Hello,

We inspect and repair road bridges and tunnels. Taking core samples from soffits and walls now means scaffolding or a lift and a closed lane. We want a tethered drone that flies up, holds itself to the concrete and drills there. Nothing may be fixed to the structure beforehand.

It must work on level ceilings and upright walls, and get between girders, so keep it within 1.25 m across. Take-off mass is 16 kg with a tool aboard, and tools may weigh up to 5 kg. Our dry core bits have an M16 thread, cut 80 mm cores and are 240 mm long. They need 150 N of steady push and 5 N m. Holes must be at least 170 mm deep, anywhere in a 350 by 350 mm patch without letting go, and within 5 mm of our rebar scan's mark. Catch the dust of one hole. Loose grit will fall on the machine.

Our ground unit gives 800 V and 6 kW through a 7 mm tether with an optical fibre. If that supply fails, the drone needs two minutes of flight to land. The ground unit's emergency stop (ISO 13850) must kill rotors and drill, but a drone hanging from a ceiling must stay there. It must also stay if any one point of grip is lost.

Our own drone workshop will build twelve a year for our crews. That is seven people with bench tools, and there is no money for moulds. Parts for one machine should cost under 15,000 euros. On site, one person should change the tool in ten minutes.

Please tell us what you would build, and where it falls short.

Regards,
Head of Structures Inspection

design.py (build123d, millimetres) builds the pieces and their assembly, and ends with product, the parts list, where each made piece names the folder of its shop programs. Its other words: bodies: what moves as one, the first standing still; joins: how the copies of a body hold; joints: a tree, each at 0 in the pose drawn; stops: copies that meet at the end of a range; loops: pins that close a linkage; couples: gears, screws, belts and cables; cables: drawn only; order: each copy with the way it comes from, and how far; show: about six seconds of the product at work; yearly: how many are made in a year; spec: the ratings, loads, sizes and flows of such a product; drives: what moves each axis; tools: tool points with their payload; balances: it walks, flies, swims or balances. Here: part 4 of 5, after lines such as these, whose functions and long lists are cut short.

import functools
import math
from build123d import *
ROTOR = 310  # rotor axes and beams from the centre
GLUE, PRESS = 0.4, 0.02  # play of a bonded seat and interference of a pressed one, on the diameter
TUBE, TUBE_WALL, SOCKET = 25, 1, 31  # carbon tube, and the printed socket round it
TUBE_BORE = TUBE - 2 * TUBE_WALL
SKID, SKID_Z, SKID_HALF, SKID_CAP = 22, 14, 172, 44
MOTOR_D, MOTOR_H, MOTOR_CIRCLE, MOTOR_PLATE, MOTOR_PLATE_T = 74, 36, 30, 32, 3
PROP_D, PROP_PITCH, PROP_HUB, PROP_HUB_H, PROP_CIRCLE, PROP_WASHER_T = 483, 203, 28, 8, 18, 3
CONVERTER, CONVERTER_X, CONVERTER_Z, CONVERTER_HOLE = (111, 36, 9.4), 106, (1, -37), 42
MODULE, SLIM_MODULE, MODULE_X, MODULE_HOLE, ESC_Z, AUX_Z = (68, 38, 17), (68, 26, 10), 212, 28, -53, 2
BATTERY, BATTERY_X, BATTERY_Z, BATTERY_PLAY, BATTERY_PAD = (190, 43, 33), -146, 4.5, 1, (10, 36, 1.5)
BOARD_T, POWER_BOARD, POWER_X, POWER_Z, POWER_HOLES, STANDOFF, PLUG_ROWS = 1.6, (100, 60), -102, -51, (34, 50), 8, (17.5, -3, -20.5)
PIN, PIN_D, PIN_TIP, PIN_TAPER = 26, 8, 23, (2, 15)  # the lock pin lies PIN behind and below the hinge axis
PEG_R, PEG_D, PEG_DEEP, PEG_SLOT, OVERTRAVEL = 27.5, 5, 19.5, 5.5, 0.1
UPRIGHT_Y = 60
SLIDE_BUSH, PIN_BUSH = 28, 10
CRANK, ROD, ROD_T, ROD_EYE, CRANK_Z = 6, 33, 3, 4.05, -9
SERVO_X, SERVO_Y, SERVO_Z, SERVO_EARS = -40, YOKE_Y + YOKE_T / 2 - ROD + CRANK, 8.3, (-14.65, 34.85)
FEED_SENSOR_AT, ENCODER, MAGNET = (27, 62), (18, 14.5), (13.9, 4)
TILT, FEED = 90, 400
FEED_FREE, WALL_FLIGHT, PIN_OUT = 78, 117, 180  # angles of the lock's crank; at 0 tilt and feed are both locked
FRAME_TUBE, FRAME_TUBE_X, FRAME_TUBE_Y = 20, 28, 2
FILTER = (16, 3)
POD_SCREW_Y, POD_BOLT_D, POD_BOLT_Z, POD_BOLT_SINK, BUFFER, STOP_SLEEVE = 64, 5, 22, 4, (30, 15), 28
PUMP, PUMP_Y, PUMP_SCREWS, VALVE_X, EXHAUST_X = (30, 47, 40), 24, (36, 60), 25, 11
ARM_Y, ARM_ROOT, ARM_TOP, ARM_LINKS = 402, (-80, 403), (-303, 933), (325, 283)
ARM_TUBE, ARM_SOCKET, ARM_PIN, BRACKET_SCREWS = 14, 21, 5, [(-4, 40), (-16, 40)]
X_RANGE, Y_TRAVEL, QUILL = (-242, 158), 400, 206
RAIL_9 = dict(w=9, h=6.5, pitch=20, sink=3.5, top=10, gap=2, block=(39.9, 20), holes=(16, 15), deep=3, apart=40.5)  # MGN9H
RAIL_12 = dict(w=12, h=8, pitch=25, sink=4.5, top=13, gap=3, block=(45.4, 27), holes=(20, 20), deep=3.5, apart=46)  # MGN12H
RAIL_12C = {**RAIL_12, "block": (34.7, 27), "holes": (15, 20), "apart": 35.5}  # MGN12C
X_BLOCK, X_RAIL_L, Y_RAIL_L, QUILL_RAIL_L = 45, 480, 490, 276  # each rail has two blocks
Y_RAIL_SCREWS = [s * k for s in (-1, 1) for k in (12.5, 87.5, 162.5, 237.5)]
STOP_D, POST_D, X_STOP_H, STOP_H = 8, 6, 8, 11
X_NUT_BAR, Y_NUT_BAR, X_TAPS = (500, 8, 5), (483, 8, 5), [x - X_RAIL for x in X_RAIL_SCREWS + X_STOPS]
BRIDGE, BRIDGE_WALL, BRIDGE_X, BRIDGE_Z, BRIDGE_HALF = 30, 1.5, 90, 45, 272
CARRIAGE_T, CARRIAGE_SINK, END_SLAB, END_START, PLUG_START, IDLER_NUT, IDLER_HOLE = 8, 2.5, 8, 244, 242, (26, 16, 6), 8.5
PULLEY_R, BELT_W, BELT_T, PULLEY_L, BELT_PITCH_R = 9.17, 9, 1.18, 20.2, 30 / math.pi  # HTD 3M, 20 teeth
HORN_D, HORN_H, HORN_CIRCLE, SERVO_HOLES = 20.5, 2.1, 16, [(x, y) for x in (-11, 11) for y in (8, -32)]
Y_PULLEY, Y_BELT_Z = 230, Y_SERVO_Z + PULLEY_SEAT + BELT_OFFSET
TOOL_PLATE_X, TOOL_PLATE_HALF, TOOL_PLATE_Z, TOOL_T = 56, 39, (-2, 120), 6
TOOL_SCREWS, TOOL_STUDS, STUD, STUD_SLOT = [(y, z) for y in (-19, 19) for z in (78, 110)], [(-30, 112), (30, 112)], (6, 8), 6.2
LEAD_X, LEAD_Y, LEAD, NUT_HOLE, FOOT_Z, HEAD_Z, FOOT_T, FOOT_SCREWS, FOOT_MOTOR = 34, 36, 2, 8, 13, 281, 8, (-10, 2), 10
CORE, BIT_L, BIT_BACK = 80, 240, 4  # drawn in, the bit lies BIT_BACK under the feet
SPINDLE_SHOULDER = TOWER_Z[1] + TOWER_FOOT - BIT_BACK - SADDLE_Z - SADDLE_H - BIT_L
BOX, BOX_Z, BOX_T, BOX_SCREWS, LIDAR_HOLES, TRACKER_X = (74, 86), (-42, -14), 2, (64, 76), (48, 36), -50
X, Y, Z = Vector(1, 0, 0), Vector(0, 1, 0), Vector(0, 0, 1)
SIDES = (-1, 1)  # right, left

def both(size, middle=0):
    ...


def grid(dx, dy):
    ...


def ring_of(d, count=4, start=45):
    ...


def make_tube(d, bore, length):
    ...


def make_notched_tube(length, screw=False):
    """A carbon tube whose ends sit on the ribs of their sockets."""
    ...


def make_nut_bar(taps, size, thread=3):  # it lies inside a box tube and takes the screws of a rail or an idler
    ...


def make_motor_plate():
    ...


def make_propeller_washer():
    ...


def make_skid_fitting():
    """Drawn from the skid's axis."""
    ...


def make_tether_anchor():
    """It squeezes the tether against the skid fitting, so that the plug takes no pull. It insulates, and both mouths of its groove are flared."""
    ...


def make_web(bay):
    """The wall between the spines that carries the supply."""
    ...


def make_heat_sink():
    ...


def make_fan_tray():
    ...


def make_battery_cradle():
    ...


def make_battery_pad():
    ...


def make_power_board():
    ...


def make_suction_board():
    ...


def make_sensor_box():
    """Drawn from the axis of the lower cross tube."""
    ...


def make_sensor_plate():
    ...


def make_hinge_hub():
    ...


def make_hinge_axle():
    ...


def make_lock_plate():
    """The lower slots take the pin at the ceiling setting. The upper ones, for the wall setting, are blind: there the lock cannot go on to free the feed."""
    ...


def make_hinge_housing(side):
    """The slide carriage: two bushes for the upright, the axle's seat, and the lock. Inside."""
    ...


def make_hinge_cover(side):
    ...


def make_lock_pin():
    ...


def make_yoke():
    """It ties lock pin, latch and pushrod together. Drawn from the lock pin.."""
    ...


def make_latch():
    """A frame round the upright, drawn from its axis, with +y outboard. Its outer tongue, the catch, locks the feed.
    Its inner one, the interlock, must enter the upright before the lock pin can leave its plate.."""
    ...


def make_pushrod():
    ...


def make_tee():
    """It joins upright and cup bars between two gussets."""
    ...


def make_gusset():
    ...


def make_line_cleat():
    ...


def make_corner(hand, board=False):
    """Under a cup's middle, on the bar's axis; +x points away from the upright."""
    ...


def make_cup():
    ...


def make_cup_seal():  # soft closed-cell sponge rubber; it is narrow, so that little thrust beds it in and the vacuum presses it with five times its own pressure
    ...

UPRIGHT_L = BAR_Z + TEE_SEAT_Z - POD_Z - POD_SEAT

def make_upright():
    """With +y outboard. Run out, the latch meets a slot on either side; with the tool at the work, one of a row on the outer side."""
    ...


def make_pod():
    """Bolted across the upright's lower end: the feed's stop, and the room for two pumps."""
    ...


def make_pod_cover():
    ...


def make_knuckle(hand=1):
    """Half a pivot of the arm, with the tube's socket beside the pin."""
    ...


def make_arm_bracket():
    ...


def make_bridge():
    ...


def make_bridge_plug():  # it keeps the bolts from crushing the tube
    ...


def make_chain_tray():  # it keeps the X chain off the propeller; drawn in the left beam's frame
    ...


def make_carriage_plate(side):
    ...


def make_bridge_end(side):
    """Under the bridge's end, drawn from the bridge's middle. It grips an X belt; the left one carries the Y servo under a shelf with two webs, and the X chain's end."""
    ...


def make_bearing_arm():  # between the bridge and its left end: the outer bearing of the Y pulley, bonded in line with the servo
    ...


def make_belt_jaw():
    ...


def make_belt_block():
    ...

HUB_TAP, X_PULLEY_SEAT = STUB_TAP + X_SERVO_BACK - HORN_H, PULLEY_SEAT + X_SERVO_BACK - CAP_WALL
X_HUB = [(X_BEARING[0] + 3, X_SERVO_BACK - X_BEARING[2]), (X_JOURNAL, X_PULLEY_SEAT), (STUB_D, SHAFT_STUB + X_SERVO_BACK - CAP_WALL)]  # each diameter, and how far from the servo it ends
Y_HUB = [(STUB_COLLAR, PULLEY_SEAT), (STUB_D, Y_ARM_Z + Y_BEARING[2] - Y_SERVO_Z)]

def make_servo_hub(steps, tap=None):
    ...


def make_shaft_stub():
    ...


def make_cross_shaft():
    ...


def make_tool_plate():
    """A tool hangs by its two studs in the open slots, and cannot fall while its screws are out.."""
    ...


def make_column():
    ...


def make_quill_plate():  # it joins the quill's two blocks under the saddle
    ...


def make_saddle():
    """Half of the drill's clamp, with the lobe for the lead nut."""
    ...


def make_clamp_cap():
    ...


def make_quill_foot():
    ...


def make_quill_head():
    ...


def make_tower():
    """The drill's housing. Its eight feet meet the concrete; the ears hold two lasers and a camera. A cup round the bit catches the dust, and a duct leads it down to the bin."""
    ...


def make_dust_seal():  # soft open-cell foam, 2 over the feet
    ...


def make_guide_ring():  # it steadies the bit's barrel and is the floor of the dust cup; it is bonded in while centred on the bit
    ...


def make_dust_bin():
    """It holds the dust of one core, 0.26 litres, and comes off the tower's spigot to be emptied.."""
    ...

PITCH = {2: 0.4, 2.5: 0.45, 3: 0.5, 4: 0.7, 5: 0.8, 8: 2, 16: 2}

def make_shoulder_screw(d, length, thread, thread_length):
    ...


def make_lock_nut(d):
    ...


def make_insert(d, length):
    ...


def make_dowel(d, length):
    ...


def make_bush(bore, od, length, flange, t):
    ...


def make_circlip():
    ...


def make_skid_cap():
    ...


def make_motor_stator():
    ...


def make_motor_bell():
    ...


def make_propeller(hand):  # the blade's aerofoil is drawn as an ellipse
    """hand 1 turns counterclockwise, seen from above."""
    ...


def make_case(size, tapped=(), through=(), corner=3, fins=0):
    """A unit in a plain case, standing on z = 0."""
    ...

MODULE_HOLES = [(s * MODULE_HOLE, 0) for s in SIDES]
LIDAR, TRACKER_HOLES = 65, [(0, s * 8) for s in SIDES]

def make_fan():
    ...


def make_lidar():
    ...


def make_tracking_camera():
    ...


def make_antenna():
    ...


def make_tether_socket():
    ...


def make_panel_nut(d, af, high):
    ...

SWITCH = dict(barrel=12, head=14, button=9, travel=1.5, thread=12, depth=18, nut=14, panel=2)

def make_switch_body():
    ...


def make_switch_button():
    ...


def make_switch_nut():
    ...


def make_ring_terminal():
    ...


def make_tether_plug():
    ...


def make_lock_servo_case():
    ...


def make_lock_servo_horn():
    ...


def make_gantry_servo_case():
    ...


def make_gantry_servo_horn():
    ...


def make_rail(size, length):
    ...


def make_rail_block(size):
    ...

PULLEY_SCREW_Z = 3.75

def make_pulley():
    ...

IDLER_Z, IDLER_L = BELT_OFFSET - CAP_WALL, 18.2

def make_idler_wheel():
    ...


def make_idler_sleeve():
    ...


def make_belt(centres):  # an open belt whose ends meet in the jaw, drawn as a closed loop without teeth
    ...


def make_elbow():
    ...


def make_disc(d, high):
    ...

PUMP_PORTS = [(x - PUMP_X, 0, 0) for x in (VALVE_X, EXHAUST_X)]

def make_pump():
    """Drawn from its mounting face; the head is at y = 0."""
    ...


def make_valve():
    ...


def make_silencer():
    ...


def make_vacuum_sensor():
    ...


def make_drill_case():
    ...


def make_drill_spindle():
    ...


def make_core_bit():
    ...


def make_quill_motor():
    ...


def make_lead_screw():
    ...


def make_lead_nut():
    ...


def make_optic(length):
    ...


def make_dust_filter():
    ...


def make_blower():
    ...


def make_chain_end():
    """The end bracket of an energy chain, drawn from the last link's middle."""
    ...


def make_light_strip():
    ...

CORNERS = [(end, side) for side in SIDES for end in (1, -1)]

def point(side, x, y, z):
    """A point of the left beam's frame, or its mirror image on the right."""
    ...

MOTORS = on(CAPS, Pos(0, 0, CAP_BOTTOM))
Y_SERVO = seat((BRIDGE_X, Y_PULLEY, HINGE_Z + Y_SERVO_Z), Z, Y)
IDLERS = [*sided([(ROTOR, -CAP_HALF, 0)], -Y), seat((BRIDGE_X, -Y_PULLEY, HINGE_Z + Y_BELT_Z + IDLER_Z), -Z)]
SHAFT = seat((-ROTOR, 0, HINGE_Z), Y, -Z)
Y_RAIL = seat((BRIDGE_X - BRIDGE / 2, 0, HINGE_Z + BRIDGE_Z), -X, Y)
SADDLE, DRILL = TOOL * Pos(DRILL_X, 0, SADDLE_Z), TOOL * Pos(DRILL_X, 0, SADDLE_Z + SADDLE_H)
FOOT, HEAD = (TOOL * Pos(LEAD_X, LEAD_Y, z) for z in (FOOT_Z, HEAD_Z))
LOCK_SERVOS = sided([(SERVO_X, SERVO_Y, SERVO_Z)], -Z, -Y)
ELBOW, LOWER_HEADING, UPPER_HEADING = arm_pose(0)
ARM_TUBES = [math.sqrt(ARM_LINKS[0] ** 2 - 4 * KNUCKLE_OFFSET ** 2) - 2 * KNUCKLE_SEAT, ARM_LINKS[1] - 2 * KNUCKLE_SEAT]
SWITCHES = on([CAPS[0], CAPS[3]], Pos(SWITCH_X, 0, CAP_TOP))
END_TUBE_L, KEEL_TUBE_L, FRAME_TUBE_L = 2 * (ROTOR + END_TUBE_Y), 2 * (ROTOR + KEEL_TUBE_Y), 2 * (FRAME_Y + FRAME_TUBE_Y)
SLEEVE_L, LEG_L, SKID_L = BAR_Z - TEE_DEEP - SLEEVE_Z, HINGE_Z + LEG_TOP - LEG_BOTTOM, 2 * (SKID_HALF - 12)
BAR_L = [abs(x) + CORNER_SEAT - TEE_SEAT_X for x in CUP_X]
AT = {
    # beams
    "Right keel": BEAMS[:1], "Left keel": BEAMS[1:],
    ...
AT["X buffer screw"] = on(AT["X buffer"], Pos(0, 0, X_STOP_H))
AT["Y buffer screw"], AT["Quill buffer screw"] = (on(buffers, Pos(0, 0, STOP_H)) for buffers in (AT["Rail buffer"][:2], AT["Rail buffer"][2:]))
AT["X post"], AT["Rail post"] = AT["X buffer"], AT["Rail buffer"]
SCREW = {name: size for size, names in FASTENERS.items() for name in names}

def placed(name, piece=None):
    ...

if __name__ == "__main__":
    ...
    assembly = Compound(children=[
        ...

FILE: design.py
        *placed("Keel tube", make_notched_tube(KEEL_TUBE_L, screw=True)),  # Keel tube
        *placed("Leg", make_notched_tube(LEG_L)),  # Leg
        *placed("Skid fitting", make_skid_fitting()),  # Skid fitting
        *placed("Skid", make_tube(SKID, SKID - 2 * TUBE_WALL, SKID_L)),  # Skid
        *placed("Skid cap", make_skid_cap()),  # Skid cap
        *placed("Tether anchor", make_tether_anchor()),  # Tether anchor
        *placed("Anchor screw"),  # Anchor screw
        *placed("Tether socket", make_tether_socket()),  # Tether socket
        *placed("Socket nut", make_panel_nut(16, 19, 2.5)),  # Socket nut
        *placed("Tether plug", make_tether_plug()),  # Tether plug
        *placed("Motor plate", make_motor_plate()),  # Motor plate
        *placed("Motor screw, thread lock"),  # Motor screw, thread lock
        *placed("Motor stator", make_motor_stator()),  # Motor stator
        *placed("Motor bell", make_motor_bell()),  # Motor bell
        *placed("Counterclockwise propeller", make_propeller(1)),  # Counterclockwise propeller
        *placed("Clockwise propeller", make_propeller(-1)),  # Clockwise propeller
        *placed("Propeller washer", make_propeller_washer()),  # Propeller washer
        *placed("Propeller screw, thread lock"),  # Propeller screw, thread lock
        *placed("Battery switch", make_switch_body()),  # Battery switch
        *placed("Switch button", make_switch_button()),  # Switch button
        *placed("Switch nut", make_switch_nut()),  # Switch nut
        *placed("Earth tag", make_ring_terminal()),  # Earth tag
        *placed("Earth screw"),  # Earth screw
        *placed("Earth nut", make_lock_nut(4)),  # Earth nut
        *placed("Converter web", make_web(1)),  # Converter web
        *placed("Battery web", make_web(-1)),  # Battery web
        *placed("Web screw"),  # Web screw
        *placed("Bus converter", make_case(CONVERTER, through=[(s * CONVERTER_HOLE, 0) for s in SIDES])),  # Bus converter
        *placed("Converter screw"),  # Converter screw
        *placed("Heat sink", make_heat_sink()),  # Heat sink
        *placed("Fan tray", make_fan_tray()),  # Fan tray
        *placed("Fan", make_fan()),  # Fan
        *placed("Fan screw"),  # Fan screw
        *placed("Tray screw"),  # Tray screw
        *placed("Speed controller", make_case(MODULE, MODULE_HOLES, fins=9)),  # Speed controller
        *placed("Controller screw, thread lock"),  # Controller screw, thread lock

        *placed("Computer", make_case(MODULE, MODULE_HOLES, fins=6)),  # Computer
        *placed("Fibre converter", make_case(SLIM_MODULE, through=MODULE_HOLES)),  # Fibre converter
        *placed("Computer screw"),  # Computer screw
        *placed("Regulator", make_case(MODULE, MODULE_HOLES, fins=12)),  # Regulator
        *placed("Stop receiver", make_case(SLIM_MODULE, through=MODULE_HOLES)),  # Stop receiver
        *placed("Regulator screw, nylon patch"),  # Regulator screw, nylon patch
        *placed("Backup battery", make_case(BATTERY)),  # Backup battery
        *placed("Battery cradle", make_battery_cradle()),  # Battery cradle
        *placed("Battery pad", make_battery_pad()),  # Battery pad
        *placed("Cradle screw"),  # Cradle screw
        *placed("Board standoff", make_tube(4.2, 3, STANDOFF)),  # Board standoff
        *placed("Power board", make_power_board()),  # Power board
        *placed("Power board screw"),  # Power board screw
        *placed("Sensor box", make_sensor_box()),  # Sensor box
        *placed("Sensor box screw"),  # Sensor box screw
        *placed("Sensor plate", make_sensor_plate()),  # Sensor plate
        *placed("Sensor plate screw"),  # Sensor plate screw
        *placed("Flight controller", make_case((38, 38, 20))),  # Flight controller
        *placed("Lidar", make_lidar()),  # Lidar
        *placed("Tracking camera", make_tracking_camera()),  # Tracking camera
        *placed("Sensor screw"),  # Sensor screw
        *placed("Antenna", make_antenna()),  # Antenna
        *placed("Hinge hub", make_hinge_hub()),  # Hinge hub
        *placed("Hinge bearing outer ring", make_tube(32, 24.2, 7)),  # Hinge bearing outer ring
        *placed("Hinge bearing inner ring", make_tube(23.8, 20, 7)),  # Hinge bearing inner ring
        *placed("Lock plate", make_lock_plate()),  # Lock plate
        *placed("Keel insert", make_insert(4, 6)),  # Keel insert
        *placed("Lock plate screw, thread lock"),  # Lock plate screw, thread lock
        *placed("Right hinge housing", make_hinge_housing(-1)),  # Right hinge housing
        *placed("Left hinge housing", make_hinge_housing(1)),  # Left hinge housing
        *placed("Right hinge cover", make_hinge_cover(-1)),  # Right hinge cover
        *placed("Left hinge cover", make_hinge_cover(1)),  # Left hinge cover
        *placed("Hinge cover screw"),  # Hinge cover screw
        *placed("Hinge axle", make_hinge_axle()),  # Hinge axle
        *placed("Circlip", make_circlip()),  # Circlip
        *placed("Tilt magnet", make_disc(*MAGNET)),  # Tilt magnet
        *placed("Tilt encoder", make_disc(*ENCODER)),  # Tilt encoder
        *placed("Feed sensor", make_optic(14)),  # Feed sensor
        *placed("Axle insert", make_insert(4, 6)),  # Axle insert
        *placed("Axle screw, thread lock"),  # Axle screw, thread lock
        *placed("Stop dowel", make_dowel(PEG_D, 24)),  # Stop dowel
        *placed("Slide bush", make_bush(TUBE, SLIDE_BUSH, 21.5, 35, 1.5)),  # Slide bush
        *placed("Pin bush", make_bush(PIN_D, PIN_BUSH, 10, 15, 1)),  # Pin bush
        *placed("Lock servo", make_lock_servo_case()),  # Lock servo
        *placed("Lock servo horn", make_lock_servo_horn()),  # Lock servo horn
        *placed("Lock servo screw"),  # Lock servo screw
        *placed("Pushrod", make_pushrod()),  # Pushrod
        *placed("Crank pin, thread lock", make_shoulder_screw(4, 4, 3, 4)),  # Crank pin, thread lock
        *placed("Yoke pin, thread lock", make_shoulder_screw(4, 4, 3, 4)),  # Yoke pin, thread lock
        *placed("Lock pin", make_lock_pin()),  # Lock pin
        *placed("Yoke", make_yoke()),  # Yoke
        *placed("Yoke screw, thread lock"),  # Yoke screw, thread lock
        *placed("Latch", make_latch()),  # Latch
        *placed("Latch screw, thread lock"),  # Latch screw, thread lock
        *placed("Upright", make_upright()),  # Upright
        *placed("Tee", make_tee()),  # Tee
        *placed("Stop sleeve", make_tube(STOP_SLEEVE, TUBE + 0.2, SLEEVE_L)),  # Stop sleeve
        *placed("Gusset", make_gusset()),  # Gusset
        *placed("Gusset screw"),  # Gusset screw
        *placed("Gusset nut", make_lock_nut(3)),  # Gusset nut
        *placed("Line cleat", make_line_cleat()),  # Line cleat
        *placed("Rear cup bar", make_tube(TUBE, TUBE_BORE, BAR_L[0])),  # Rear cup bar
        *placed("Front cup bar", make_tube(TUBE, TUBE_BORE, BAR_L[1])),  # Front cup bar
        *placed("Frame tube", make_tube(FRAME_TUBE, FRAME_TUBE - 2 * TUBE_WALL, FRAME_TUBE_L)),  # Frame tube
        *placed("Right-hand corner", make_corner(-1)),  # Right-hand corner
        *placed("Left-hand corner", make_corner(1)),  # Left-hand corner
        *placed("Board corner", make_corner(-1, board=True)),  # Board corner
        *placed("Suction cup", make_cup()),  # Suction cup
        *placed("Cup seal", make_cup_seal()),  # Cup seal
        *placed("Cup insert", make_insert(4, 6)),  # Cup insert
        *placed("Cup screw"),  # Cup screw
        *placed("Port insert", make_insert(5, 6)),  # Port insert
        *placed("Hose elbow", make_elbow()),  # Hose elbow
        *placed("Cup filter", make_disc(*FILTER)),  # Cup filter
        *placed("Suction board", make_suction_board()),  # Suction board
        *placed("Suction board screw"),  # Suction board screw
        *placed("Light strip", make_light_strip()),  # Light strip
        *placed("Pod", make_pod()),  # Pod
        *placed("Pod cover", make_pod_cover()),  # Pod cover
        *placed("Feed buffer", make_tube(BUFFER[0], TUBE + GLUE, BUFFER[1])),  # Feed buffer
        *placed("Pod bolt, thread lock", make_shoulder_screw(POD_BOLT_D, 60, 4, 6)),  # Pod bolt, thread lock
        *placed("Pod insert", make_insert(4, 6)),  # Pod insert
        *placed("Pod screw"),  # Pod screw
        *placed("Vacuum pump", make_pump()),  # Vacuum pump
        *placed("Pump screw"),  # Pump screw
        *placed("Vent valve", make_valve()),  # Vent valve
        *placed("Vacuum sensor", make_vacuum_sensor()),  # Vacuum sensor
        *placed("Exhaust silencer", make_silencer()),  # Exhaust silencer
        *placed("Arm knuckle", make_knuckle()),  # Arm knuckle
        *placed("Top knuckle", make_knuckle(-1)),  # Top knuckle
        *placed("Arm bracket", make_arm_bracket()),  # Arm bracket
        *placed("Bracket screw"),  # Bracket screw
        *placed("Lower arm tube", make_tube(ARM_TUBE, ARM_TUBE - 2 * TUBE_WALL, ARM_TUBES[0])),  # Lower arm tube
        *placed("Upper arm tube", make_tube(ARM_TUBE, ARM_TUBE - 2 * TUBE_WALL, ARM_TUBES[1])),  # Upper arm tube
        *placed("Arm pin", make_shoulder_screw(ARM_PIN, 18, 4, 7)),  # Arm pin
        *placed("Arm nut", make_lock_nut(4)),  # Arm nut
        *placed("X nut bar", make_nut_bar(X_TAPS, X_NUT_BAR)),  # X nut bar
        *placed("Y nut bar", make_nut_bar(Y_RAIL_SCREWS, Y_NUT_BAR)),  # Y nut bar
        *placed("X rail", make_rail(RAIL_9, X_RAIL_L)),  # X rail
        *placed("X rail block", make_rail_block(RAIL_9)),  # X rail block
        *placed("X rail screw"),  # X rail screw
        *placed("Y rail", make_rail(RAIL_12, Y_RAIL_L)),  # Y rail
        *placed("Y rail block", make_rail_block(RAIL_12)),  # Y rail block
        *placed("Y rail screw"),  # Y rail screw
        *placed("X buffer", make_tube(STOP_D, POST_D - 0.3, X_STOP_H)),  # X buffer
        *placed("Rail buffer", make_tube(STOP_D, POST_D - 0.3, STOP_H)),  # Rail buffer
        *placed("X servo", make_gantry_servo_case()),  # X servo
        *placed("X servo horn", make_gantry_servo_horn()),  # X servo horn
        *placed("Y servo", make_gantry_servo_case()),  # Y servo
        *placed("Y servo horn", make_gantry_servo_horn()),  # Y servo horn
        *placed("X servo screw"),  # X servo screw
        *placed("Y servo screw"),  # Y servo screw
        *placed("X bearing outer ring", make_tube(22, 12.9, 7)),  # X bearing outer ring
        *placed("X bearing inner ring", make_tube(12.5, 8, 7)),  # X bearing inner ring
        *placed("Y bearing outer ring", make_tube(13, 8.6, 5)),  # Y bearing outer ring
        *placed("Y bearing inner ring", make_tube(8.2, 6, 5)),  # Y bearing inner ring
        *placed("Bearing arm", make_bearing_arm()),  # Bearing arm
        *placed("X servo hub", make_servo_hub(X_HUB, HUB_TAP)),  # X servo hub
        *placed("Y servo hub", make_servo_hub(Y_HUB)),  # Y servo hub
        *placed("Hub screw, thread lock"),  # Hub screw, thread lock
        *placed("Shaft stub", make_shaft_stub()),  # Shaft stub
        *placed("Stub bearing outer ring", make_tube(19, 10.6, 6)),  # Stub bearing outer ring
        *placed("Stub bearing inner ring", make_tube(10.2, 6, 6)),  # Stub bearing inner ring
        *placed("Cross shaft", make_cross_shaft()),  # Cross shaft
        *placed("Shaft screw, thread lock"),  # Shaft screw, thread lock
        *placed("Pulley", make_pulley()),  # Pulley
        *placed("Pulley set screw, thread lock"),  # Pulley set screw, thread lock
        *placed("Idler sleeve", make_idler_sleeve()),  # Idler sleeve
        *placed("Idler wheel", make_idler_wheel()),  # Idler wheel
        *placed("X idler screw"),  # X idler screw
        *placed("Idler washer", make_tube(15, 5.3, 1)),  # Idler washer
        *placed("Idler nut", make_lock_nut(5)),  # Idler nut
        *placed("Y idler screw, thread lock"),  # Y idler screw, thread lock
        *placed("Idler spacer", make_tube(16, 5.3, BRIDGE_Z - BRIDGE / 2 - Y_BELT_Z - IDLER_Z)),  # Idler spacer
        *placed("Idler nut bar", make_nut_bar([0], IDLER_NUT, 5)),  # Idler nut bar
        *placed("X belt", make_belt(2 * ROTOR)),  # X belt
        *placed("Y belt", make_belt(2 * Y_PULLEY)),  # Y belt
        *placed("Bridge", make_bridge()),  # Bridge
        *placed("Bridge plug", make_bridge_plug()),  # Bridge plug
        *placed("Chain tray", make_chain_tray()),  # Chain tray
        *placed("Chain tray screw"),  # Chain tray screw
        *placed("Chain bracket", make_chain_end()),  # Chain bracket
        *placed("Chain bracket screw"),  # Chain bracket screw
        *placed("Right carriage plate", make_carriage_plate(-1)),  # Right carriage plate
        *placed("Left carriage plate", make_carriage_plate(1)),  # Left carriage plate
        *placed("Right bridge bolt"),  # Right bridge bolt
        *placed("Left bridge bolt"),  # Left bridge bolt
        *placed("Bridge insert", make_insert(4, 6)),  # Bridge insert
        *placed("Right bridge end", make_bridge_end(-1)),  # Right bridge end
        *placed("Left bridge end", make_bridge_end(1)),  # Left bridge end
        *placed("Belt jaw", make_belt_jaw()),  # Belt jaw
        *placed("X jaw screw"),  # X jaw screw
        *placed("Y jaw screw"),  # Y jaw screw
        *placed("Belt block", make_belt_block()),  # Belt block
        *placed("Tool plate", make_tool_plate()),  # Tool plate
        *placed("Tool plate screw, thread lock"),  # Tool plate screw, thread lock
        *placed("Tool stud, thread lock", make_shoulder_screw(*STUD, 5, TOOL_T)),  # Tool stud, thread lock
        *placed("Tool screw"),  # Tool screw
        *placed("Column", make_column()),  # Column
        *placed("Column screw"),  # Column screw
        *placed("Quill rail", make_rail(RAIL_12C, QUILL_RAIL_L)),  # Quill rail
        *placed("Quill rail block", make_rail_block(RAIL_12C)),  # Quill rail block
        *placed("Quill plate", make_quill_plate()),  # Quill plate
        *placed("Quill plate screw, thread lock"),  # Quill plate screw, thread lock
        *placed("Quill rail screw"),  # Quill rail screw
        *placed("Quill foot", make_quill_foot()),  # Quill foot
        *placed("Quill head", make_quill_head()),  # Quill head
        *placed("Head insert", make_insert(3, 5)),  # Head insert
        *placed("Quill motor", make_quill_motor()),  # Quill motor
        *placed("Lead screw", make_lead_screw()),  # Lead screw
        *placed("Quill motor screw, thread lock"),  # Quill motor screw, thread lock
        *placed("Lead nut", make_lead_nut()),  # Lead nut
        *placed("Lead nut screw, thread lock"),  # Lead nut screw, thread lock
        *placed("Saddle", make_saddle()),  # Saddle
        *placed("Saddle screw, thread lock"),  # Saddle screw, thread lock
        *placed("Clamp cap", make_clamp_cap()),  # Clamp cap
        *placed("Clamp screw"),  # Clamp screw
        *placed("Drill motor", make_drill_case()),  # Drill motor
        *placed("Drill spindle", make_drill_spindle()),  # Drill spindle
        *placed("Core bit", make_core_bit()),  # Core bit
        *placed("Tower", make_tower()),  # Tower
        *placed("Tower screw"),  # Tower screw
        *placed("Dust seal", make_dust_seal()),  # Dust seal
        *placed("Guide ring", make_guide_ring()),  # Guide ring
        *placed("Dust bin", make_dust_bin()),  # Dust bin
        *placed("Dust bin screw"),  # Dust bin screw
        *placed("Dust filter", make_dust_filter()),  # Dust filter
        *placed("Dust blower", make_blower()),  # Dust blower
        *placed("Blower screw"),  # Blower screw
        *placed("Line laser", make_optic(18)),  # Line laser
        *placed("Aiming camera", make_optic(14)),  # Aiming camera
        *placed("X buffer screw"),  # X buffer screw
        *placed("Y buffer screw"),  # Y buffer screw
        *placed("Quill buffer screw"),  # Quill buffer screw
        *placed("X post", make_tube(POST_D, 3.2, X_STOP_H)),  # X post
        *placed("Rail post", make_tube(POST_D, 3.2, STOP_H)),  # Rail post
        *placed("Carriage screw, thread lock"),  # Carriage screw, thread lock
    ])


# Pieces

def share(k, shares, *names):
    """One share of each kind's copies: a side is one of 2, a corner one of 4."""
    return [f"{name}-{n + 1}" for name in names for n in range(len(AT[name])) if n * shares // len(AT[name]) == k]


def every(*names):
    return share(0, 1, *names)


def made(material, finish, *names):
    folder = lambda name: "panel" if name.endswith("panel") else name.lower().replace(" ", "_").replace("-", "_")
    return {name: {"folder": folder(name), "material": material, "finish": finish} for name in names}


def unit(bought, material, finish, grams, *threads, **words):
    return {"bought": bought, "material": material, "finish": finish, "grams": grams, **({"threads": sum(threads, [])} if threads else {}), **words}


def tapped(d, depth, way, spots, male=False, pitch=None):
    return [{"male": male, "d": d, "pitch": pitch or PITCH[d], "from": list(at), "to": list(Vector(at) + way * depth)} for at in spots]


def stud(d, length, z=0, pitch=None):
    return tapped(d, length, -Z, [(0, 0, z)], True, pitch)


def level(spots, z):
    return [(x, y, z) for x, y in spots]


def carbon(d, length, worked=""):
    grams = 1.55e-3 * math.pi * (d - TUBE_WALL) * TUBE_WALL * length
    return unit(f"{worked}carbon tube {d} x {d - 2 * TUBE_WALL}, {length:.0f} long", "carbon fibre", "#17181a plastic", round(grams))


def rail_and_block(name, series, size, length, grams_a_mm, grams):
    bought = f"profile rail and two carriages {series}, {length} long"
    return {name: unit(bought, "stainless steel", "steel", round(grams_a_mm * length)),
            name + " block": unit(bought, "stainless steel", "steel", grams, tapped(3, size["deep"], -Z, level(grid(*size["holes"]), size["top"])))}


YELLOW_NYLON, BLACK_NYLON, BLACK_METAL, ALUMINIUM = "#f2b50a plastic", "#1c1d21 plastic", "#18191c anodised", "aluminium 6061-T6"
ROTOR_MOTOR = "brushless outrunner motor 6220, 170 KV, 50 V 35 A"
LOCK_SERVO = "bus servo, standard size, 12 V 3 A, 270 deg, 3.2 N m, metal gears, with position and current feedback"
GANTRY_SERVO = "bus servo 28.5 x 46.5 x 34, 12 V 2.3 A, 353:1, 4.1 N m, 12-bit absolute encoder, multi-turn"
QUILL_DRIVE = "planetary gear motor 28 mm, 12 V 3 A, with encoder, bus driver and self-locking lead screw Tr8 x 2"
DRILL_DRIVE = "brushless core drill motor 48 V 19 A, 750 W at the spindle, with controller (25 A limit, isolated bus), 5:1 gearbox, slip clutch, 43 mm collar, M16"
IDLER = "toothed idler HTD 3M, 20 teeth, 9 mm belt, on ball bearings, bore 5"
PUSH_BUTTON = "panel push button 12 mm, latching, flush, 2 A"
MODULE_THREADS = tapped(3, 6, Z, level(MODULE_HOLES, 0))

PIECES = {
    **made("PA12", YELLOW_NYLON, "Right keel", "Left keel", "Yellow panel", "Right front cap", "Right rear cap", "Left front cap", "Left rear cap", "Cap lid", "Switch lid", "Eye lid", "Skid fitting", "Tether anchor",
           "Right hinge housing", "Left hinge housing", "Right hinge cover", "Left hinge cover", "Pod", "Pod cover", "Arm knuckle", "Top knuckle", "Arm bracket", "Line cleat"),
    **made("PA12", BLACK_NYLON, "Black panel", "Fan tray", "Battery cradle", "Sensor box", "Tee", "Right-hand corner", "Left-hand corner", "Board corner", "Suction cup",
           "Right bridge end", "Left bridge end", "Belt jaw", "Belt block", "Bridge plug", "Chain tray", "Bearing arm", "Quill head", "Tower", "Dust bin"),
    **made("aluminium 6063-T6", BLACK_METAL, "Right upper spine", "Left upper spine", "Lower spine", "Bridge", "Cross shaft", "Heat sink"),
    **made(ALUMINIUM, BLACK_METAL, "Propeller washer", "Sensor plate", "Right carriage plate", "Left carriage plate", "Tool plate", "Column"),
    **made(ALUMINIUM, "aluminium", "Motor plate", "Converter web", "Battery web", "Hinge hub", "Yoke", "Pushrod", "Saddle", "Quill plate", "Clamp cap", "Quill foot", "X nut bar", "Y nut bar", "Idler nut bar"),
    **made("aluminium 7075-T6", "aluminium", "Hinge axle"),
    **made("stainless steel 303", "stainless steel", "Lock pin", "X servo hub", "Y servo hub", "Shaft stub"), **made("stainless steel 304", "stainless steel", "Latch"),
    **made("phenolic laminate", "#17181a plastic", "Lock plate", "Gusset", "Guide ring"),
    **made("foam", "black foam", "Cup seal", "Dust seal"),
    **made("FR4", "green", "Power board", "Suction board"),

    "End tube": carbon(TUBE, END_TUBE_L), "Keel tube": carbon(TUBE, KEEL_TUBE_L, "notched and drilled "), "Leg": carbon(TUBE, LEG_L, "notched "), "Skid": carbon(SKID, SKID_L),
    "Upright": carbon(TUBE, UPRIGHT_L, "ground, slotted and cross-drilled "), "Stop sleeve": unit(f"carbon tube 28 x 25.2, {SLEEVE_L} long", "carbon fibre", "#17181a plastic", 16),
    "Rear cup bar": carbon(TUBE, BAR_L[0]), "Front cup bar": carbon(TUBE, BAR_L[1]), "Frame tube": carbon(FRAME_TUBE, FRAME_TUBE_L),
    "Lower arm tube": carbon(ARM_TUBE, ARM_TUBES[0]), "Upper arm tube": carbon(ARM_TUBE, ARM_TUBES[1]),
    "Skid cap": unit("landing skid end cap for 22 mm tube", "rubber EPDM", "black rubber", 11),
    "Keel plug": unit("hole plug 35", "PA66", YELLOW_NYLON, 2),
    **{name: unit("flanged cable grommet, bore 9", "rubber EPDM", "black rubber", 0.4) for name in ("Keel grommet", "Cover grommet")},
    "Window grommet": unit("rectangular cable grommet 34 x 19, for a wall of 2.5", "rubber EPDM", "black rubber", 1, flexible=True),
    "Safety eye": unit("eye bolt M4 x 6", "stainless steel", "stainless steel", 4, stud(4, 6)),
    "Tether socket": unit("hybrid panel socket 16 mm, 2 x 1000 V 10 A, earth and one optical fibre, keyed", "aluminium", BLACK_METAL, 14, stud(16, 14, pitch=1)),
    "Socket nut": unit("thin panel nut M16x1, hexagon 19", "brass", "nickel", 2.5, tapped(16, 2.5, Z, [(0, 0, 0)], pitch=1)),
    "Earth tag": unit("bare ring terminal 2.5 mm2, M4", "copper, tinned", "tin", 1.2),
    "Battery switch": unit(PUSH_BUTTON, "stainless steel 304", "stainless steel", 5, stud(12, 12, pitch=0.75)), "Switch button": unit(PUSH_BUTTON, "stainless steel 304", "stainless steel", 0.8),
    "Switch nut": unit(PUSH_BUTTON, "nickel brass", "nickel", 1.1, tapped(12, 3, -Z, [(0, 0, -SWITCH["panel"])], pitch=0.75)),
    "Tether plug": unit("hybrid elbow plug 16 mm, 2 x 1000 V 10 A, earth and one optical fibre, keyed, push-pull latch", "aluminium", BLACK_METAL, 22),

    "Motor stator": unit(ROTOR_MOTOR, "electrical steel", "copper", 275, tapped(4, 6, -Z, level(ring_of(MOTOR_CIRCLE), 0))),
    "Motor bell": unit(ROTOR_MOTOR, "aluminium", "black paint", 170, tapped(3, 6.5, Z, level(ring_of(PROP_CIRCLE), -MOTOR_H))),
    "Counterclockwise propeller": unit("propeller 19 x 8, two blades, left hand", "PA6-GF30", "#2a2b2e plastic", 62),
    "Clockwise propeller": unit("propeller 19 x 8, two blades, right hand", "PA6-GF30", "#2a2b2e plastic", 62),
    "Bus converter": unit("isolated bus converter 800 V to 50 V, 1750 W, potted, chassis mount, fused, thermal cut-out", "aluminium", "black plastic", 145),
    "Fan": unit("fan 30 x 30 x 10, 12 V 2 W", "PBT", "black plastic", 8),
    "Speed controller": unit("reversible brushless speed controller 80 V 60 A, opto-isolated input, braking limit set to 52 V, with leads and XT60 plug", "aluminium", BLACK_METAL, 75, MODULE_THREADS),
    "Computer": unit("single-board computer in finned case, 12 V 15 W, with four 12 V and serial bus sockets", "aluminium", BLACK_METAL, 70, MODULE_THREADS),
    "Fibre converter": unit("fibre to Ethernet converter, 12 V 2 W", "aluminium", "aluminium", 25),
    "Regulator": unit("step-down regulator 80 V to 12 V 25 A, with four fused sockets that pass the serial bus on", "aluminium", "aluminium", 80, MODULE_THREADS),
    "Stop receiver": unit("radio stop receiver 868 MHz, 9 to 60 V 1 W, with three latching contacts", "ABS", "orange plastic", 22),
    "Backup battery": unit("high-voltage lithium polymer pack 12S, 45.6 V 2 Ah 45 C, takes braking pulses to 52.2 V, with fuse, protection, charge limiter, thermistor and on-off input", "lithium polymer", "blue plastic", 560),
    "Battery pad": unit("self-adhesive foam pad 10 x 36 x 1.5", "foam", "black foam", 0.1),
    "Flight controller": unit("flight controller with inertial unit, radio receiver, four motor outputs and two supply inputs, 9 to 60 V 3 W", "aluminium", "orange plastic", 40),
    "Lidar": unit("360 degree lidar 65 x 65, 12 V 6.5 W", "aluminium", "#26282c plastic", 265, tapped(3, 6, Z, level(grid(*LIDAR_HOLES), 0))),
    "Tracking camera": unit("tracking camera 20 x 24, 12 V 1.5 W", "aluminium", "black plastic", 18, tapped(3, 6, Z, level(TRACKER_HOLES, 0))),
    "Antenna": unit("stub antenna 2.4 GHz, with lead", "TPU", "black plastic", 7),

    "Hinge bearing outer ring": {"bought": "BEARING 6804"}, "Hinge bearing inner ring": {"bought": "BEARING 6804"},
    "Stub bearing outer ring": {"bought": "BEARING 626"}, "Stub bearing inner ring": {"bought": "BEARING 626"},
    **{f"{axis} bearing {ring} ring": {"bought": f"BEARING {size}"} for axis, size in (("X", 608), ("Y", 686)) for ring in ("outer", "inner")},
    "Tilt encoder": unit("contactless magnetic angle encoder 18 mm, 12 V 0.2 W, 14 bit, serial bus", "PBT", "black plastic", 5),
    "Tilt magnet": unit("encoder magnet 14 x 4, magnetised across", "neodymium", "nickel", 4.5),
    "Feed sensor": unit("laser distance sensor 12 mm, 12 V 0.4 W, 0.05 to 1 m, class 1, serial bus", "aluminium", BLACK_METAL, 6),
    "Circlip": unit("shaft circlip DIN 471 20 x 1.2, groove 19 x 1.3", "spring steel", "blackened spring steel", 1.3, flexible=True),
    "Slide bush": unit("flanged plain bush 25 x 28 x 21.5, flange 35, plastic", "filled pa6 with solid lubricant", "dark grey plastic", 4.65),
    "Pin bush": unit("flanged plain bush 8 x 10 x 10, flange 15, plastic", "filled pa6 with solid lubricant", "dark grey plastic", 0.6),
    "Lock servo": unit(LOCK_SERVO, "aluminium", "black plastic", 60),
    "Lock servo horn": unit(LOCK_SERVO, "aluminium", "aluminium", 5, tapped(3, 4.5, -Z, level(ring_of(2 * CRANK, 4, 0), SERVO_Z - CRANK_Z))),
    "Crank pin, thread lock": unit("shoulder screw 4 x 4, M3", "stainless steel", "stainless steel", 1.4, stud(3, 4, -4)),
    "Yoke pin, thread lock": unit("shoulder screw 4 x 4, M3", "stainless steel", "stainless steel", 1.4, stud(3, 4, -4)),
    "Pod bolt, thread lock": unit("shoulder screw 5 x 60, M4", "stainless steel", "stainless steel", 11, stud(4, 6, -60)),
    "Tool stud, thread lock": unit("shoulder screw 6 x 8, M5 x 6", "stainless steel", "stainless steel", 4, stud(5, TOOL_T, -STUD[1])),
    "Arm pin": unit("shoulder screw 5 x 18, M4", "stainless steel", "blackened steel", 4.6, stud(4, 7, -18)),

    "Hose elbow": unit("push-in elbow M5, 4 mm tube, 10 bar and vacuum", "brass", "black plastic", 5, stud(5, 4)),
    "Cup filter": unit("sintered bronze filter disc 16 x 3, 40 micron", "sintered bronze", "bronze", 3.2),
    "Light strip": unit("self-adhesive LED strip 8 x 600, 12 V 3 W, orange", "silicone", "#ff5a1e plastic", 14),
    "Feed buffer": unit("rubber buffer ring 30 x 25 x 15", "rubber NBR", "black rubber", 4),
    **{f"{name} buffer": unit(f"rubber sleeve 8 x {high}, for a post of 6", "rubber NBR", "black rubber", 0.3) for name, high in (("X", X_STOP_H), ("Rail", STOP_H))},
    **{f"{name} post": unit(f"round spacer M3 x {high}, plain, outside 6", "stainless steel", "stainless steel", 0.16 * high) for name, high in (("X", X_STOP_H), ("Rail", STOP_H))},
    "Idler washer": unit("large washer ISO7093 M5, 15 x 1", "stainless steel", "stainless steel", 1.2), "Idler spacer": unit("spacer washer 5.3 x 16 x 1.5", "aluminium", "aluminium", 0.7),
    "Vacuum pump": unit("brushless diaphragm vacuum pump 12 V 6 W, 5 l/min, 70% vacuum, with check valve and speed input", "PPS", "dark grey plastic", 100,
                        tapped(3, 6, -X, [(0, y - PUMP_Y, 0) for y in PUMP_SCREWS]), tapped(5, 6, Y, PUMP_PORTS)),
    "Exhaust silencer": unit("sintered bronze exhaust silencer M5", "sintered bronze", "bronze", 2, stud(5, 4)),
    "Vent valve": unit("solenoid vent valve 12 V 1 W, shut without power, M5, with hose barb and gauge port", "PBT", "black plastic", 14,
                       tapped(5, 4, Y, [(0, 0, 0)], male=True), tapped(5, 5, -Z, [(0, -8, 12)])),
    "Vacuum sensor": unit("vacuum sensor 0 to -1 bar, 5 V, analogue, M5", "stainless steel", "stainless steel", 4, stud(5, 4)),

    **rail_and_block("X rail", "MGN9H", RAIL_9, X_RAIL_L, 0.38, 26), **rail_and_block("Y rail", "MGN12H", RAIL_12, Y_RAIL_L, 0.65, 54),
    **rail_and_block("Quill rail", "MGN12C", RAIL_12C, QUILL_RAIL_L, 0.65, 34),
    "Chain bracket": unit("end bracket for a micro energy chain, 10 x 10 inside", "PA66", "black plastic", 2),
    **{axis + " servo": unit(GANTRY_SERVO, "aluminium", "black plastic", 76, tapped(2.5, 4, -Z, level(SERVO_HOLES, 0))) for axis in "XY"},
    **{axis + " servo horn": unit(GANTRY_SERVO, "aluminium", "aluminium", 6, tapped(2, 2, -Z, level(ring_of(HORN_CIRCLE), HORN_H))) for axis in "XY"},
    "Pulley": unit("timing pulley HTD 3M, 20 teeth, 9 mm belt, bore 6", "aluminium 6061", "aluminium", 10.6, *[tapped(3, 4, way, [way * 3 + Z * PULLEY_SCREW_Z]) for way in (X, Y)]),
    "Idler sleeve": unit(IDLER, "steel", "steel", 6), "Idler wheel": unit(IDLER, "aluminium", "aluminium", 7),
    "X belt": unit("timing belt HTD 3M, 9 wide, steel cords, open, 433 teeth", "rubber", "black rubber", 30, flexible=True),
    "Y belt": unit("timing belt HTD 3M, 9 wide, steel cords, open, 327 teeth", "rubber", "black rubber", 23, flexible=True),
    "Quill motor": unit(QUILL_DRIVE, "steel", "steel", 150, tapped(3, 6, -Z, [(0, s * FOOT_MOTOR, 0) for s in SIDES])),
    "Lead screw": unit(QUILL_DRIVE, "stainless steel", "stainless steel", 80), "Lead nut": unit(QUILL_DRIVE, "brass", "brass", 13),
    "Drill motor": unit(DRILL_DRIVE, "aluminium", "dark grey plastic", 1000), "Drill spindle": unit(DRILL_DRIVE, "steel", "steel", 60, stud(16, 18, SPINDLE_SHOULDER + 18)),
    "Core bit": unit("dry diamond core bit for 80 x 200 cores, M16", "steel", "dark grey paint", 850, tapped(16, 20, Z, [(0, 0, 0)])),
    "Dust blower": unit("brushless centrifugal blower 40 mm, 12 V 20 W, 4 kPa, 200 l/min", "PBT", "black plastic", 60),
    "Dust filter": unit("pleated filter cartridge 30 x 50, class M", "polyester", "white plastic", 8),
    "Line laser": unit("line laser module 12 mm, 12 V 0.3 W, class 2", "brass", BLACK_METAL, 8),
    "Aiming camera": unit("barrel camera 12 mm, 12 V 1 W", "aluminium", BLACK_METAL, 6),

    **{name: {"bought": "INSERT M4x6"} for name in ("Eye insert", "Keel insert", "Axle insert", "Cup insert", "Pod insert", "Bridge insert")},
    "Port insert": {"bought": "INSERT M5x6"}, "Head insert": {"bought": "INSERT M3x5"}, "Board standoff": {"bought": f"STANDOFF M3x{STANDOFF}"},
    "Gusset nut": {"bought": "ISO10511 M3"}, "Arm nut": {"bought": "ISO10511 M4"}, "Earth nut": {"bought": "ISO10511 M4"}, "Idler nut": {"bought": "ISO7040 M5"},
    "Stop dowel": {"bought": "ISO2338 5x24"},
    **{name: {"bought": f"{kind} {'' if kind == 'TAPPING' else 'M'}{d}x{length}"} for name, (kind, d, length) in SCREW.items()},
}


# Bodies and joins

HANDS = ["Right", "Left"]
KEELS, HOUSINGS, COVERS, UPPER_SPINES, BRIDGE_ENDS = ([f"{hand} {piece}-1" for hand in HANDS] for piece in ("keel", "hinge housing", "hinge cover", "upper spine", "bridge end"))
STATIONS = [f"{hand} {end}" for hand in HANDS for end in ("front", "rear")]
CAP_COPIES, ROTORS = [f"{at} cap-1" for at in STATIONS], [f"{at.lower()} rotor" for at in STATIONS]
PROP_COPIES = ["Counterclockwise propeller-1", "Clockwise propeller-1", "Clockwise propeller-2", "Counterclockwise propeller-2"]
CORNER_COPIES = ["Right-hand corner-1", "Left-hand corner-1", "Left-hand corner-2", "Board corner-1"]
KNUCKLE_COPIES = every("Arm knuckle", "Top knuckle")


def right_and_left(name):
    return [f"{hand.lower()} {name}" for hand in HANDS]


def chain_bracket(k):
    return share(k, 4, "Chain bracket", "Chain bracket screw")


CARRIAGES, CRANKS, RODS, YOKES, LOCKS, PIN_SLIDES, BUTTONS = map(right_and_left, ("carriage", "crank", "pushrod", "yoke", "lock", "lock pin", "button"))
IDLER_NAMES = [*right_and_left("idler"), "bridge idler"]

BODIES = {
    "airframe": KEELS,
    **{ROTORS[k]: [PROP_COPIES[k], *share(k, 4, "Motor bell", "Propeller washer", "Propeller screw, thread lock")] for k in range(4)},
    **{CARRIAGES[k]: [HOUSINGS[k], COVERS[k], *share(k, 2, "Hinge cover screw", "Cover grommet", "Hinge axle", "Hinge bearing inner ring", "Circlip", "Axle insert", "Axle screw, thread lock", "Stop dowel",
                                                     "Slide bush", "Pin bush", "Lock servo", "Lock servo screw"), *(share(0, 3, "Arm pin", "Arm nut") if k else every("Tilt magnet", "Feed sensor"))] for k in range(2)},
    **{CRANKS[k]: share(k, 2, "Lock servo horn", "Crank pin, thread lock") for k in range(2)},
    **{RODS[k]: share(k, 2, "Pushrod") for k in range(2)},
    **{BUTTONS[k]: share(k, 2, "Switch button") for k in range(2)},
    **{YOKES[k]: share(k, 2, "Yoke", "Lock pin", "Yoke screw, thread lock", "Latch", "Latch screw, thread lock", "Yoke pin, thread lock") for k in range(2)},
    "cup frame": CORNER_COPIES + share(2, 3, "Arm pin", "Arm nut") + every(
        "Upright", "Stop sleeve", "Pod bolt, thread lock", "Pod insert", "Tee", "Gusset", "Gusset screw", "Gusset nut", "Line cleat", "Rear cup bar", "Front cup bar", "Frame tube", "Suction cup", "Cup seal", "Cup insert", "Cup screw", "Port insert",
        "Hose elbow", "Cup filter", "Suction board", "Suction board screw", "Light strip", "Pod", "Pod cover", "Feed buffer", "Pod screw", "Vacuum pump", "Pump screw", "Vent valve",
        "Vacuum sensor", "Exhaust silencer", "Arm bracket", "Bracket screw"),
    "lower arm": KNUCKLE_COPIES[:2] + every("Lower arm tube") + share(1, 3, "Arm pin", "Arm nut"),
    "upper arm": KNUCKLE_COPIES[2:] + every("Upper arm tube"),
    "cross shaft": every("X servo horn", "X servo hub", "X bearing inner ring", "Shaft stub", "Stub bearing inner ring", "Cross shaft", "Shaft screw, thread lock") + share(0, 2, "Hub screw, thread lock")
    + share(0, 3, "Pulley", "Pulley set screw, thread lock") + share(1, 3, "Pulley", "Pulley set screw, thread lock"),
    **{IDLER_NAMES[k]: share(k, 3, "Idler wheel") for k in range(3)},
    "bridge": BRIDGE_ENDS + share(0, 2, "Rail post", "Rail buffer") + chain_bracket(1) + chain_bracket(2) + ["Belt jaw-1", "Belt jaw-2", "Idler sleeve-3"] + every(
        "Bridge", "X rail block", "Right carriage plate", "Left carriage plate", "Carriage screw, thread lock", "Right bridge bolt", "Left bridge bolt", "Bridge insert", "X jaw screw", "Y nut bar", "Y rail", "Y rail screw",
        "Y buffer screw", "Y servo", "Y servo screw", "Bearing arm", "Y bearing outer ring", "Y idler screw, thread lock", "Idler spacer", "Idler nut bar", "Y belt", "Bridge plug"),
    "bridge pulley": every("Y servo horn", "Y servo hub", "Y bearing inner ring") + share(1, 2, "Hub screw, thread lock") + share(2, 3, "Pulley", "Pulley set screw, thread lock"),
    "tool": share(1, 2, "Rail post", "Rail buffer") + chain_bracket(3) + ["Belt jaw-3"] + every(
        "Tool plate", "Y rail block", "Y jaw screw", "Belt block", "Tool plate screw, thread lock", "Tool stud, thread lock", "Tool screw", "Column", "Column screw", "Quill rail", "Quill rail screw", "Quill buffer screw",
        "Quill foot", "Quill head", "Head insert", "Quill motor", "Quill motor screw, thread lock", "Tower", "Tower screw", "Dust seal", "Guide ring", "Dust bin", "Dust bin screw", "Dust filter", "Dust blower",
        "Blower screw", "Line laser", "Aiming camera"),
    "lead screw": every("Lead screw"),
    "quill": every("Saddle", "Quill rail block", "Quill plate", "Quill plate screw, thread lock", "Saddle screw, thread lock", "Lead nut", "Lead nut screw, thread lock", "Clamp cap", "Clamp screw", "Drill motor"),
    "spindle": every("Drill spindle", "Core bit"),
}


def joined(how, host, *copies):
    return [[copy, host, how] for copy in copies]


# Airframe and cup frame are each bonded on a flat table, between blocks that set them square; the uprights are bonded while they run in their own bushes.
JOINS = [
    *joined("glue", "Keel tube-1", *KEELS, "Sensor box-1"), *joined("glue", "Sensor box-1", "Antenna-1"), *joined("glue", "Sensor plate-1", "Flight controller-1"),
    *joined("press", "Tether socket-1", "Tether plug-1"), *joined("press", "Eye lid-1", "Eye insert-1"),
    *joined("glue", CAP_COPIES[3], "Stub bearing outer ring-1"), *joined("press", "Shaft stub-1", "Stub bearing inner ring-1"),
    *joined("glue", "Frame tube-1", "Light strip-1"), *joined("glue", "Gusset-1", "Line cleat-1"),
    *joined("glue", "Lower arm tube-1", *KNUCKLE_COPIES[:2]), *joined("glue", "Upper arm tube-1", *KNUCKLE_COPIES[2:]),
    *joined("glue", CAP_COPIES[1], "X bearing outer ring-1"), *joined("glue", "X servo hub-1", "X bearing inner ring-1"),
    *joined("glue", "Bearing arm-1", "Y bearing outer ring-1"), *joined("glue", "Y servo hub-1", "Y bearing inner ring-1"),
    *joined("glue", "Keel plug-1", "Tilt encoder-1"), *joined("glue", "Hinge axle-1", "Tilt magnet-1"), *joined("glue", COVERS[0], "Feed sensor-1"),
    *[[pad, cradle, "glue"] for pad, cradle in zip(every("Battery pad"), every("Battery cradle"))],
    *joined("glue", "Bridge-1", "Y nut bar-1"), *joined("press", "Quill head-1", *every("Head insert")),
    *joined("clamp", "Drill motor-1", "Saddle-1", "Clamp cap-1"), *joined("glue", "Tower-1", *every("Dust seal", "Guide ring", "Line laser", "Aiming camera")),
    *[[buffer, post, "press"] for buffer, post in zip(every("X buffer", "Rail buffer"), every("X post", "Rail post"))],
]
for k, n in ((0, 1), (1, 2)):
    JOINS += [
        *joined("glue", KEELS[k], *share(k, 2, "Lower spine", "Hinge hub", "Leg", "Keel grommet")), *joined("press", KEELS[k], *share(k, 2, "Keel insert")),
        *joined("snap", KEELS[k], f"Keel plug-{n}", f"Window grommet-{n}"), *joined("glue", HOUSINGS[k], f"Stop dowel-{n}"), *joined("glue", COVERS[k], f"Cover grommet-{n}"),
        *joined("glue", f"Skid fitting-{n}", *share(k, 2, "Leg", "Skid")), *joined("press", f"Skid-{n}", *share(k, 2, "Skid cap")),
        *joined("press", f"Battery web-{n}", *share(k, 2, "Board standoff")), *joined("press", f"Hinge hub-{n}", *share(k, 2, "Hinge bearing outer ring")),
        *joined("press", HOUSINGS[k], *share(k, 2, "Axle insert", "Slide bush", "Pin bush")), *joined("snap", f"Hinge axle-{n}", f"Circlip-{n}"),
        *joined("glue", UPPER_SPINES[k], f"X nut bar-{n}"), *joined("glue", f"Tee-{n}", *share(k, 2, "Upright", "Rear cup bar", "Front cup bar")),
        *joined("glue", f"Upright-{n}", f"Stop sleeve-{n}"), *joined("press", f"Pod-{n}", f"Pod insert-{n}"),
        *joined("glue", f"Pod-{n}", f"Feed buffer-{n}"), *joined("press", BRIDGE_ENDS[k], *share(k, 2, "Bridge insert")),
    ]
for k, (end, side) in enumerate(CORNERS):
    JOINS += [
        *joined("glue", CAP_COPIES[k], f"End tube-{1 + (end > 0)}"),
        *joined("glue", CORNER_COPIES[k], f"Frame tube-{1 + (end > 0)}", f"{'Front' if end > 0 else 'Rear'} cup bar-{1 + (side > 0)}"),
        *joined("press", f"Suction cup-{k + 1}", *share(k, 4, "Cup insert", "Port insert")), *joined("glue", f"Suction cup-{k + 1}", *share(k, 4, "Cup seal", "Cup filter")),
    ]


# Axes

def joint(name, kind, base, moves, at, axis, travel=None, **words):
    return {"name": name, "type": kind, "on": base, "moves": moves, "at": list(at), "axis": list(axis), **({"range": list(travel)} if travel else {}), **words}


def hinge_at(name, base, place):
    return joint(name, "hinge", base, name, place.position, way_of(place))


def way_of(place, way=Z):
    return (place * Pos(way)).position - place.position


def on_pivot(at):
    return [at[0], ARM_Y, at[1]]


def locks(angle):
    return {lock: angle for lock in LOCKS}


BIT_TIP = (DRILL * Pos(0, 0, SPINDLE_SHOULDER + BIT_L)).position

JOINTS = [
    *[hinge_at(ROTORS[k], "airframe", MOTORS[k]) for k in range(4)],
    # Each lock has four settings. 0: tilt and feed locked. FEED_FREE: the pin still holds the tilt. WALL_FLIGHT: the pin is in the wall setting's blind slot, and the interlock holds the feed.
    # PIN_OUT: the tilt is free, and the interlock holds the feed, so that the pods stay clear of the rotors; with the cups attached, the rotors then hold the body.
    joint("tilt", "hinge", "airframe", CARRIAGES[0], point(-1, 0, 0, 0), Y, (0, TILT), after=locks(PIN_OUT), holds_by=["Lock pin-1", "Lock plate-1"]),
    joint("feed", "slide", CARRIAGES[0], "cup frame", point(-1, 0, UPRIGHT_Y, 0), -Z, (0, FEED), after=locks(FEED_FREE), holds_by=["Latch-1", "Upright-1"]),
    # This is the same travel again, on the other upright.
    joint("left feed", "slide", "cup frame", CARRIAGES[1], point(1, 0, UPRIGHT_Y, 0), Z, (0, FEED), after=locks(FEED_FREE), holds_by=["Latch-2", "Upright-2"]),
    joint("arm root", "hinge", CARRIAGES[1], "lower arm", on_pivot(ARM_ROOT), Y), joint("arm elbow", "hinge", "lower arm", "upper arm", on_pivot(ELBOW), Y),
    joint("gantry x", "slide", "airframe", "bridge", AT["X rail block"][0].position, X, X_RANGE),
    joint("gantry y", "slide", "bridge", "tool", Y_RAIL.position, Y, both(Y_TRAVEL)),
    joint("quill", "slide", "tool", "quill", AT["Quill rail block"][0].position, Z, (0, QUILL)),
    joint("cross shaft", "hinge", "airframe", "cross shaft", SHAFT.position, Y),
    *[joint(IDLER_NAMES[k], "hinge", "airframe", IDLER_NAMES[k], IDLERS[k].position, Y) for k in range(2)],
    joint("bridge pulley", "hinge", "bridge", "bridge pulley", Y_SERVO.position, Z), joint(IDLER_NAMES[2], "hinge", "bridge", IDLER_NAMES[2], IDLERS[2].position, Z),
    hinge_at("lead screw", "tool", FOOT), hinge_at("spindle", "quill", DRILL),
]
for k, s in enumerate(SIDES):
    JOINTS += [
        joint(LOCKS[k], "hinge", CARRIAGES[k], CRANKS[k], LOCK_SERVOS[k].position, -s * Z, (0, PIN_OUT)),
        joint(RODS[k], "hinge", CRANKS[k], RODS[k], AT["Crank pin, thread lock"][k].position, Z),
        joint(PIN_SLIDES[k], "slide", CARRIAGES[k], YOKES[k], AT["Lock pin"][k].position, s * Y, (0, 2 * CRANK)),
        joint(BUTTONS[k], "slide", "airframe", BUTTONS[k], (SWITCHES[k] * Pos(0, 0, 1.5)).position, -Z, (0, SWITCH["travel"])),
    ]
LOOPS = [
    {"between": ["airframe", CARRIAGES[1]], "at": list(point(1, 0, 0, 0)), "axis": list(Y)},
    {"between": ["upper arm", "cup frame"], "at": on_pivot(ARM_TOP), "axis": list(Y)},
    *[{"between": [RODS[k], YOKES[k]], "at": list(AT["Yoke pin, thread lock"][k].position), "axis": list(Z)} for k in range(2)],
]
BELT_TURN = math.degrees(1 / BELT_PITCH_R)  # a pulley turns 6 degrees for each millimetre that the belt carries its jaw
COUPLES = [
    {"follows": "cross shaft", "drive": "gantry x", "ratio": BELT_TURN, "between": ["Pulley-1", "Belt jaw-1"], "belt": "X belt-1"},
    *[{"follows": IDLER_NAMES[k], "drive": "cross shaft", "between": [f"Idler wheel-{k + 1}", f"Pulley-{k + 1}"], "belt": f"X belt-{k + 1}"} for k in range(2)],
    {"follows": "bridge pulley", "drive": "gantry y", "ratio": -BELT_TURN, "between": ["Pulley-3", "Belt jaw-3"], "belt": "Y belt-1"},
    {"follows": IDLER_NAMES[2], "drive": "bridge pulley", "between": ["Idler wheel-3", "Pulley-3"], "belt": "Y belt-1"},
    {"follows": "lead screw", "drive": "quill", "ratio": -360 / LEAD, "between": ["Lead screw-1", "Lead nut-1"], "unit": True},
]
STOPS = [
    {"joint": "tilt", "at": 0, "between": ["Stop dowel-1", "Lock plate-1"]}, {"joint": "tilt", "at": TILT, "between": ["Upright-1", CAP_COPIES[0]]},
    {"joint": "feed", "at": 0, "between": ["Feed buffer-1", "Slide bush-1"]}, {"joint": "feed", "at": FEED, "between": ["Stop sleeve-1", "Slide bush-2"]},
    *[{"joint": name, "at": at, "between": [f"{rail} block-{n + 1}", buffers[n]]}
      for name, travel, rail, buffers in (("gantry x", X_RANGE, "X rail", every("X buffer")), ("gantry y", both(Y_TRAVEL), "Y rail", share(0, 2, "Rail buffer")),
                                          ("quill", (0, QUILL), "Quill rail", share(1, 2, "Rail buffer")))
      for n, at in enumerate(travel)],
]
# The rotors' thrust works the tilt and the feed, which have no motors of their own. Gantry and quill find their zeros against the buffers, at a low current.
DRIVES = [
    *[{"joint": ROTORS[k], "by": share(k, 4, "Motor stator", "Motor bell"), "rated": 1.6, "peak": 2, "speed": 6800 * 6} for k in range(4)],
    *[{"joint": LOCKS[k], "by": share(k, 2, "Lock servo", "Lock servo horn"), "rated": 1, "peak": 3.2, "speed": 400} for k in range(2)],
    *[{"joint": f"gantry {axis.lower()}", "by": every(axis + " servo", axis + " servo horn"), "rated": 85, "peak": 400, "speed": 45} for axis in "XY"],
    {"joint": "quill", "by": every("Quill motor", "Lead screw"), "rated": 180, "peak": 450, "speed": 7},
    {"joint": "spindle", "by": every("Drill motor", "Drill spindle"), "rated": 6, "peak": 12, "speed": 1200 * 6},
]


# Order of assembly

def put(copies, way=None, travel=0, **words):
    step = {"put": [copies] if isinstance(copies, str) else copies, **words}
    return [step if way is None else {**step, "from": [round(c, 6) for c in way], "travel": travel}]


def along(copies, *moves):
    return put(copies, path=[list(move) for move in moves])


def driven(copies, travel=None, axis=Z, **words):
    """Screws, inserts and bushes go in along their own axes."""
    steps = {}
    for copy in copies:
        name, n = copy.rsplit("-", 1)
        way = tuple(round(c, 6) + 0 for c in way_of(AT[name][int(n) - 1], axis))
        steps.setdefault((name, way), []).append(copy)
    return [step for (name, way), batch in steps.items() for step in put(batch, way, travel or SCREW.get(name, (0, 0, 15))[2] + 10, **words)]


def group(name, *steps):
    return [{"group": name, "steps": sum(steps, [])}]


def rail_screws(screws, blocks, spots, middle, size, push):
    """Those under the two blocks go in last, with the blocks pushed along."""
    covered = [screw for screw, at in zip(screws, spots) if abs(at - middle) < (size["apart"] + size["block"][0]) / 2 + 3]
    return driven([screw for screw in screws if screw not in covered]) + driven(covered, aside={copy: list(push) for copy in blocks})


def chain_end(k, way):
    return put(f"Chain bracket-{k + 1}", way, 15) + driven(share(k, 4, "Chain bracket screw"))


def cradle(n, out):
    return group(f"cradle {n + 1}", put(f"Battery cradle-{n + 1}"), put(f"Battery pad-{n + 1}", -out, 40)) + put(f"@cradle {n + 1}", out, 45)
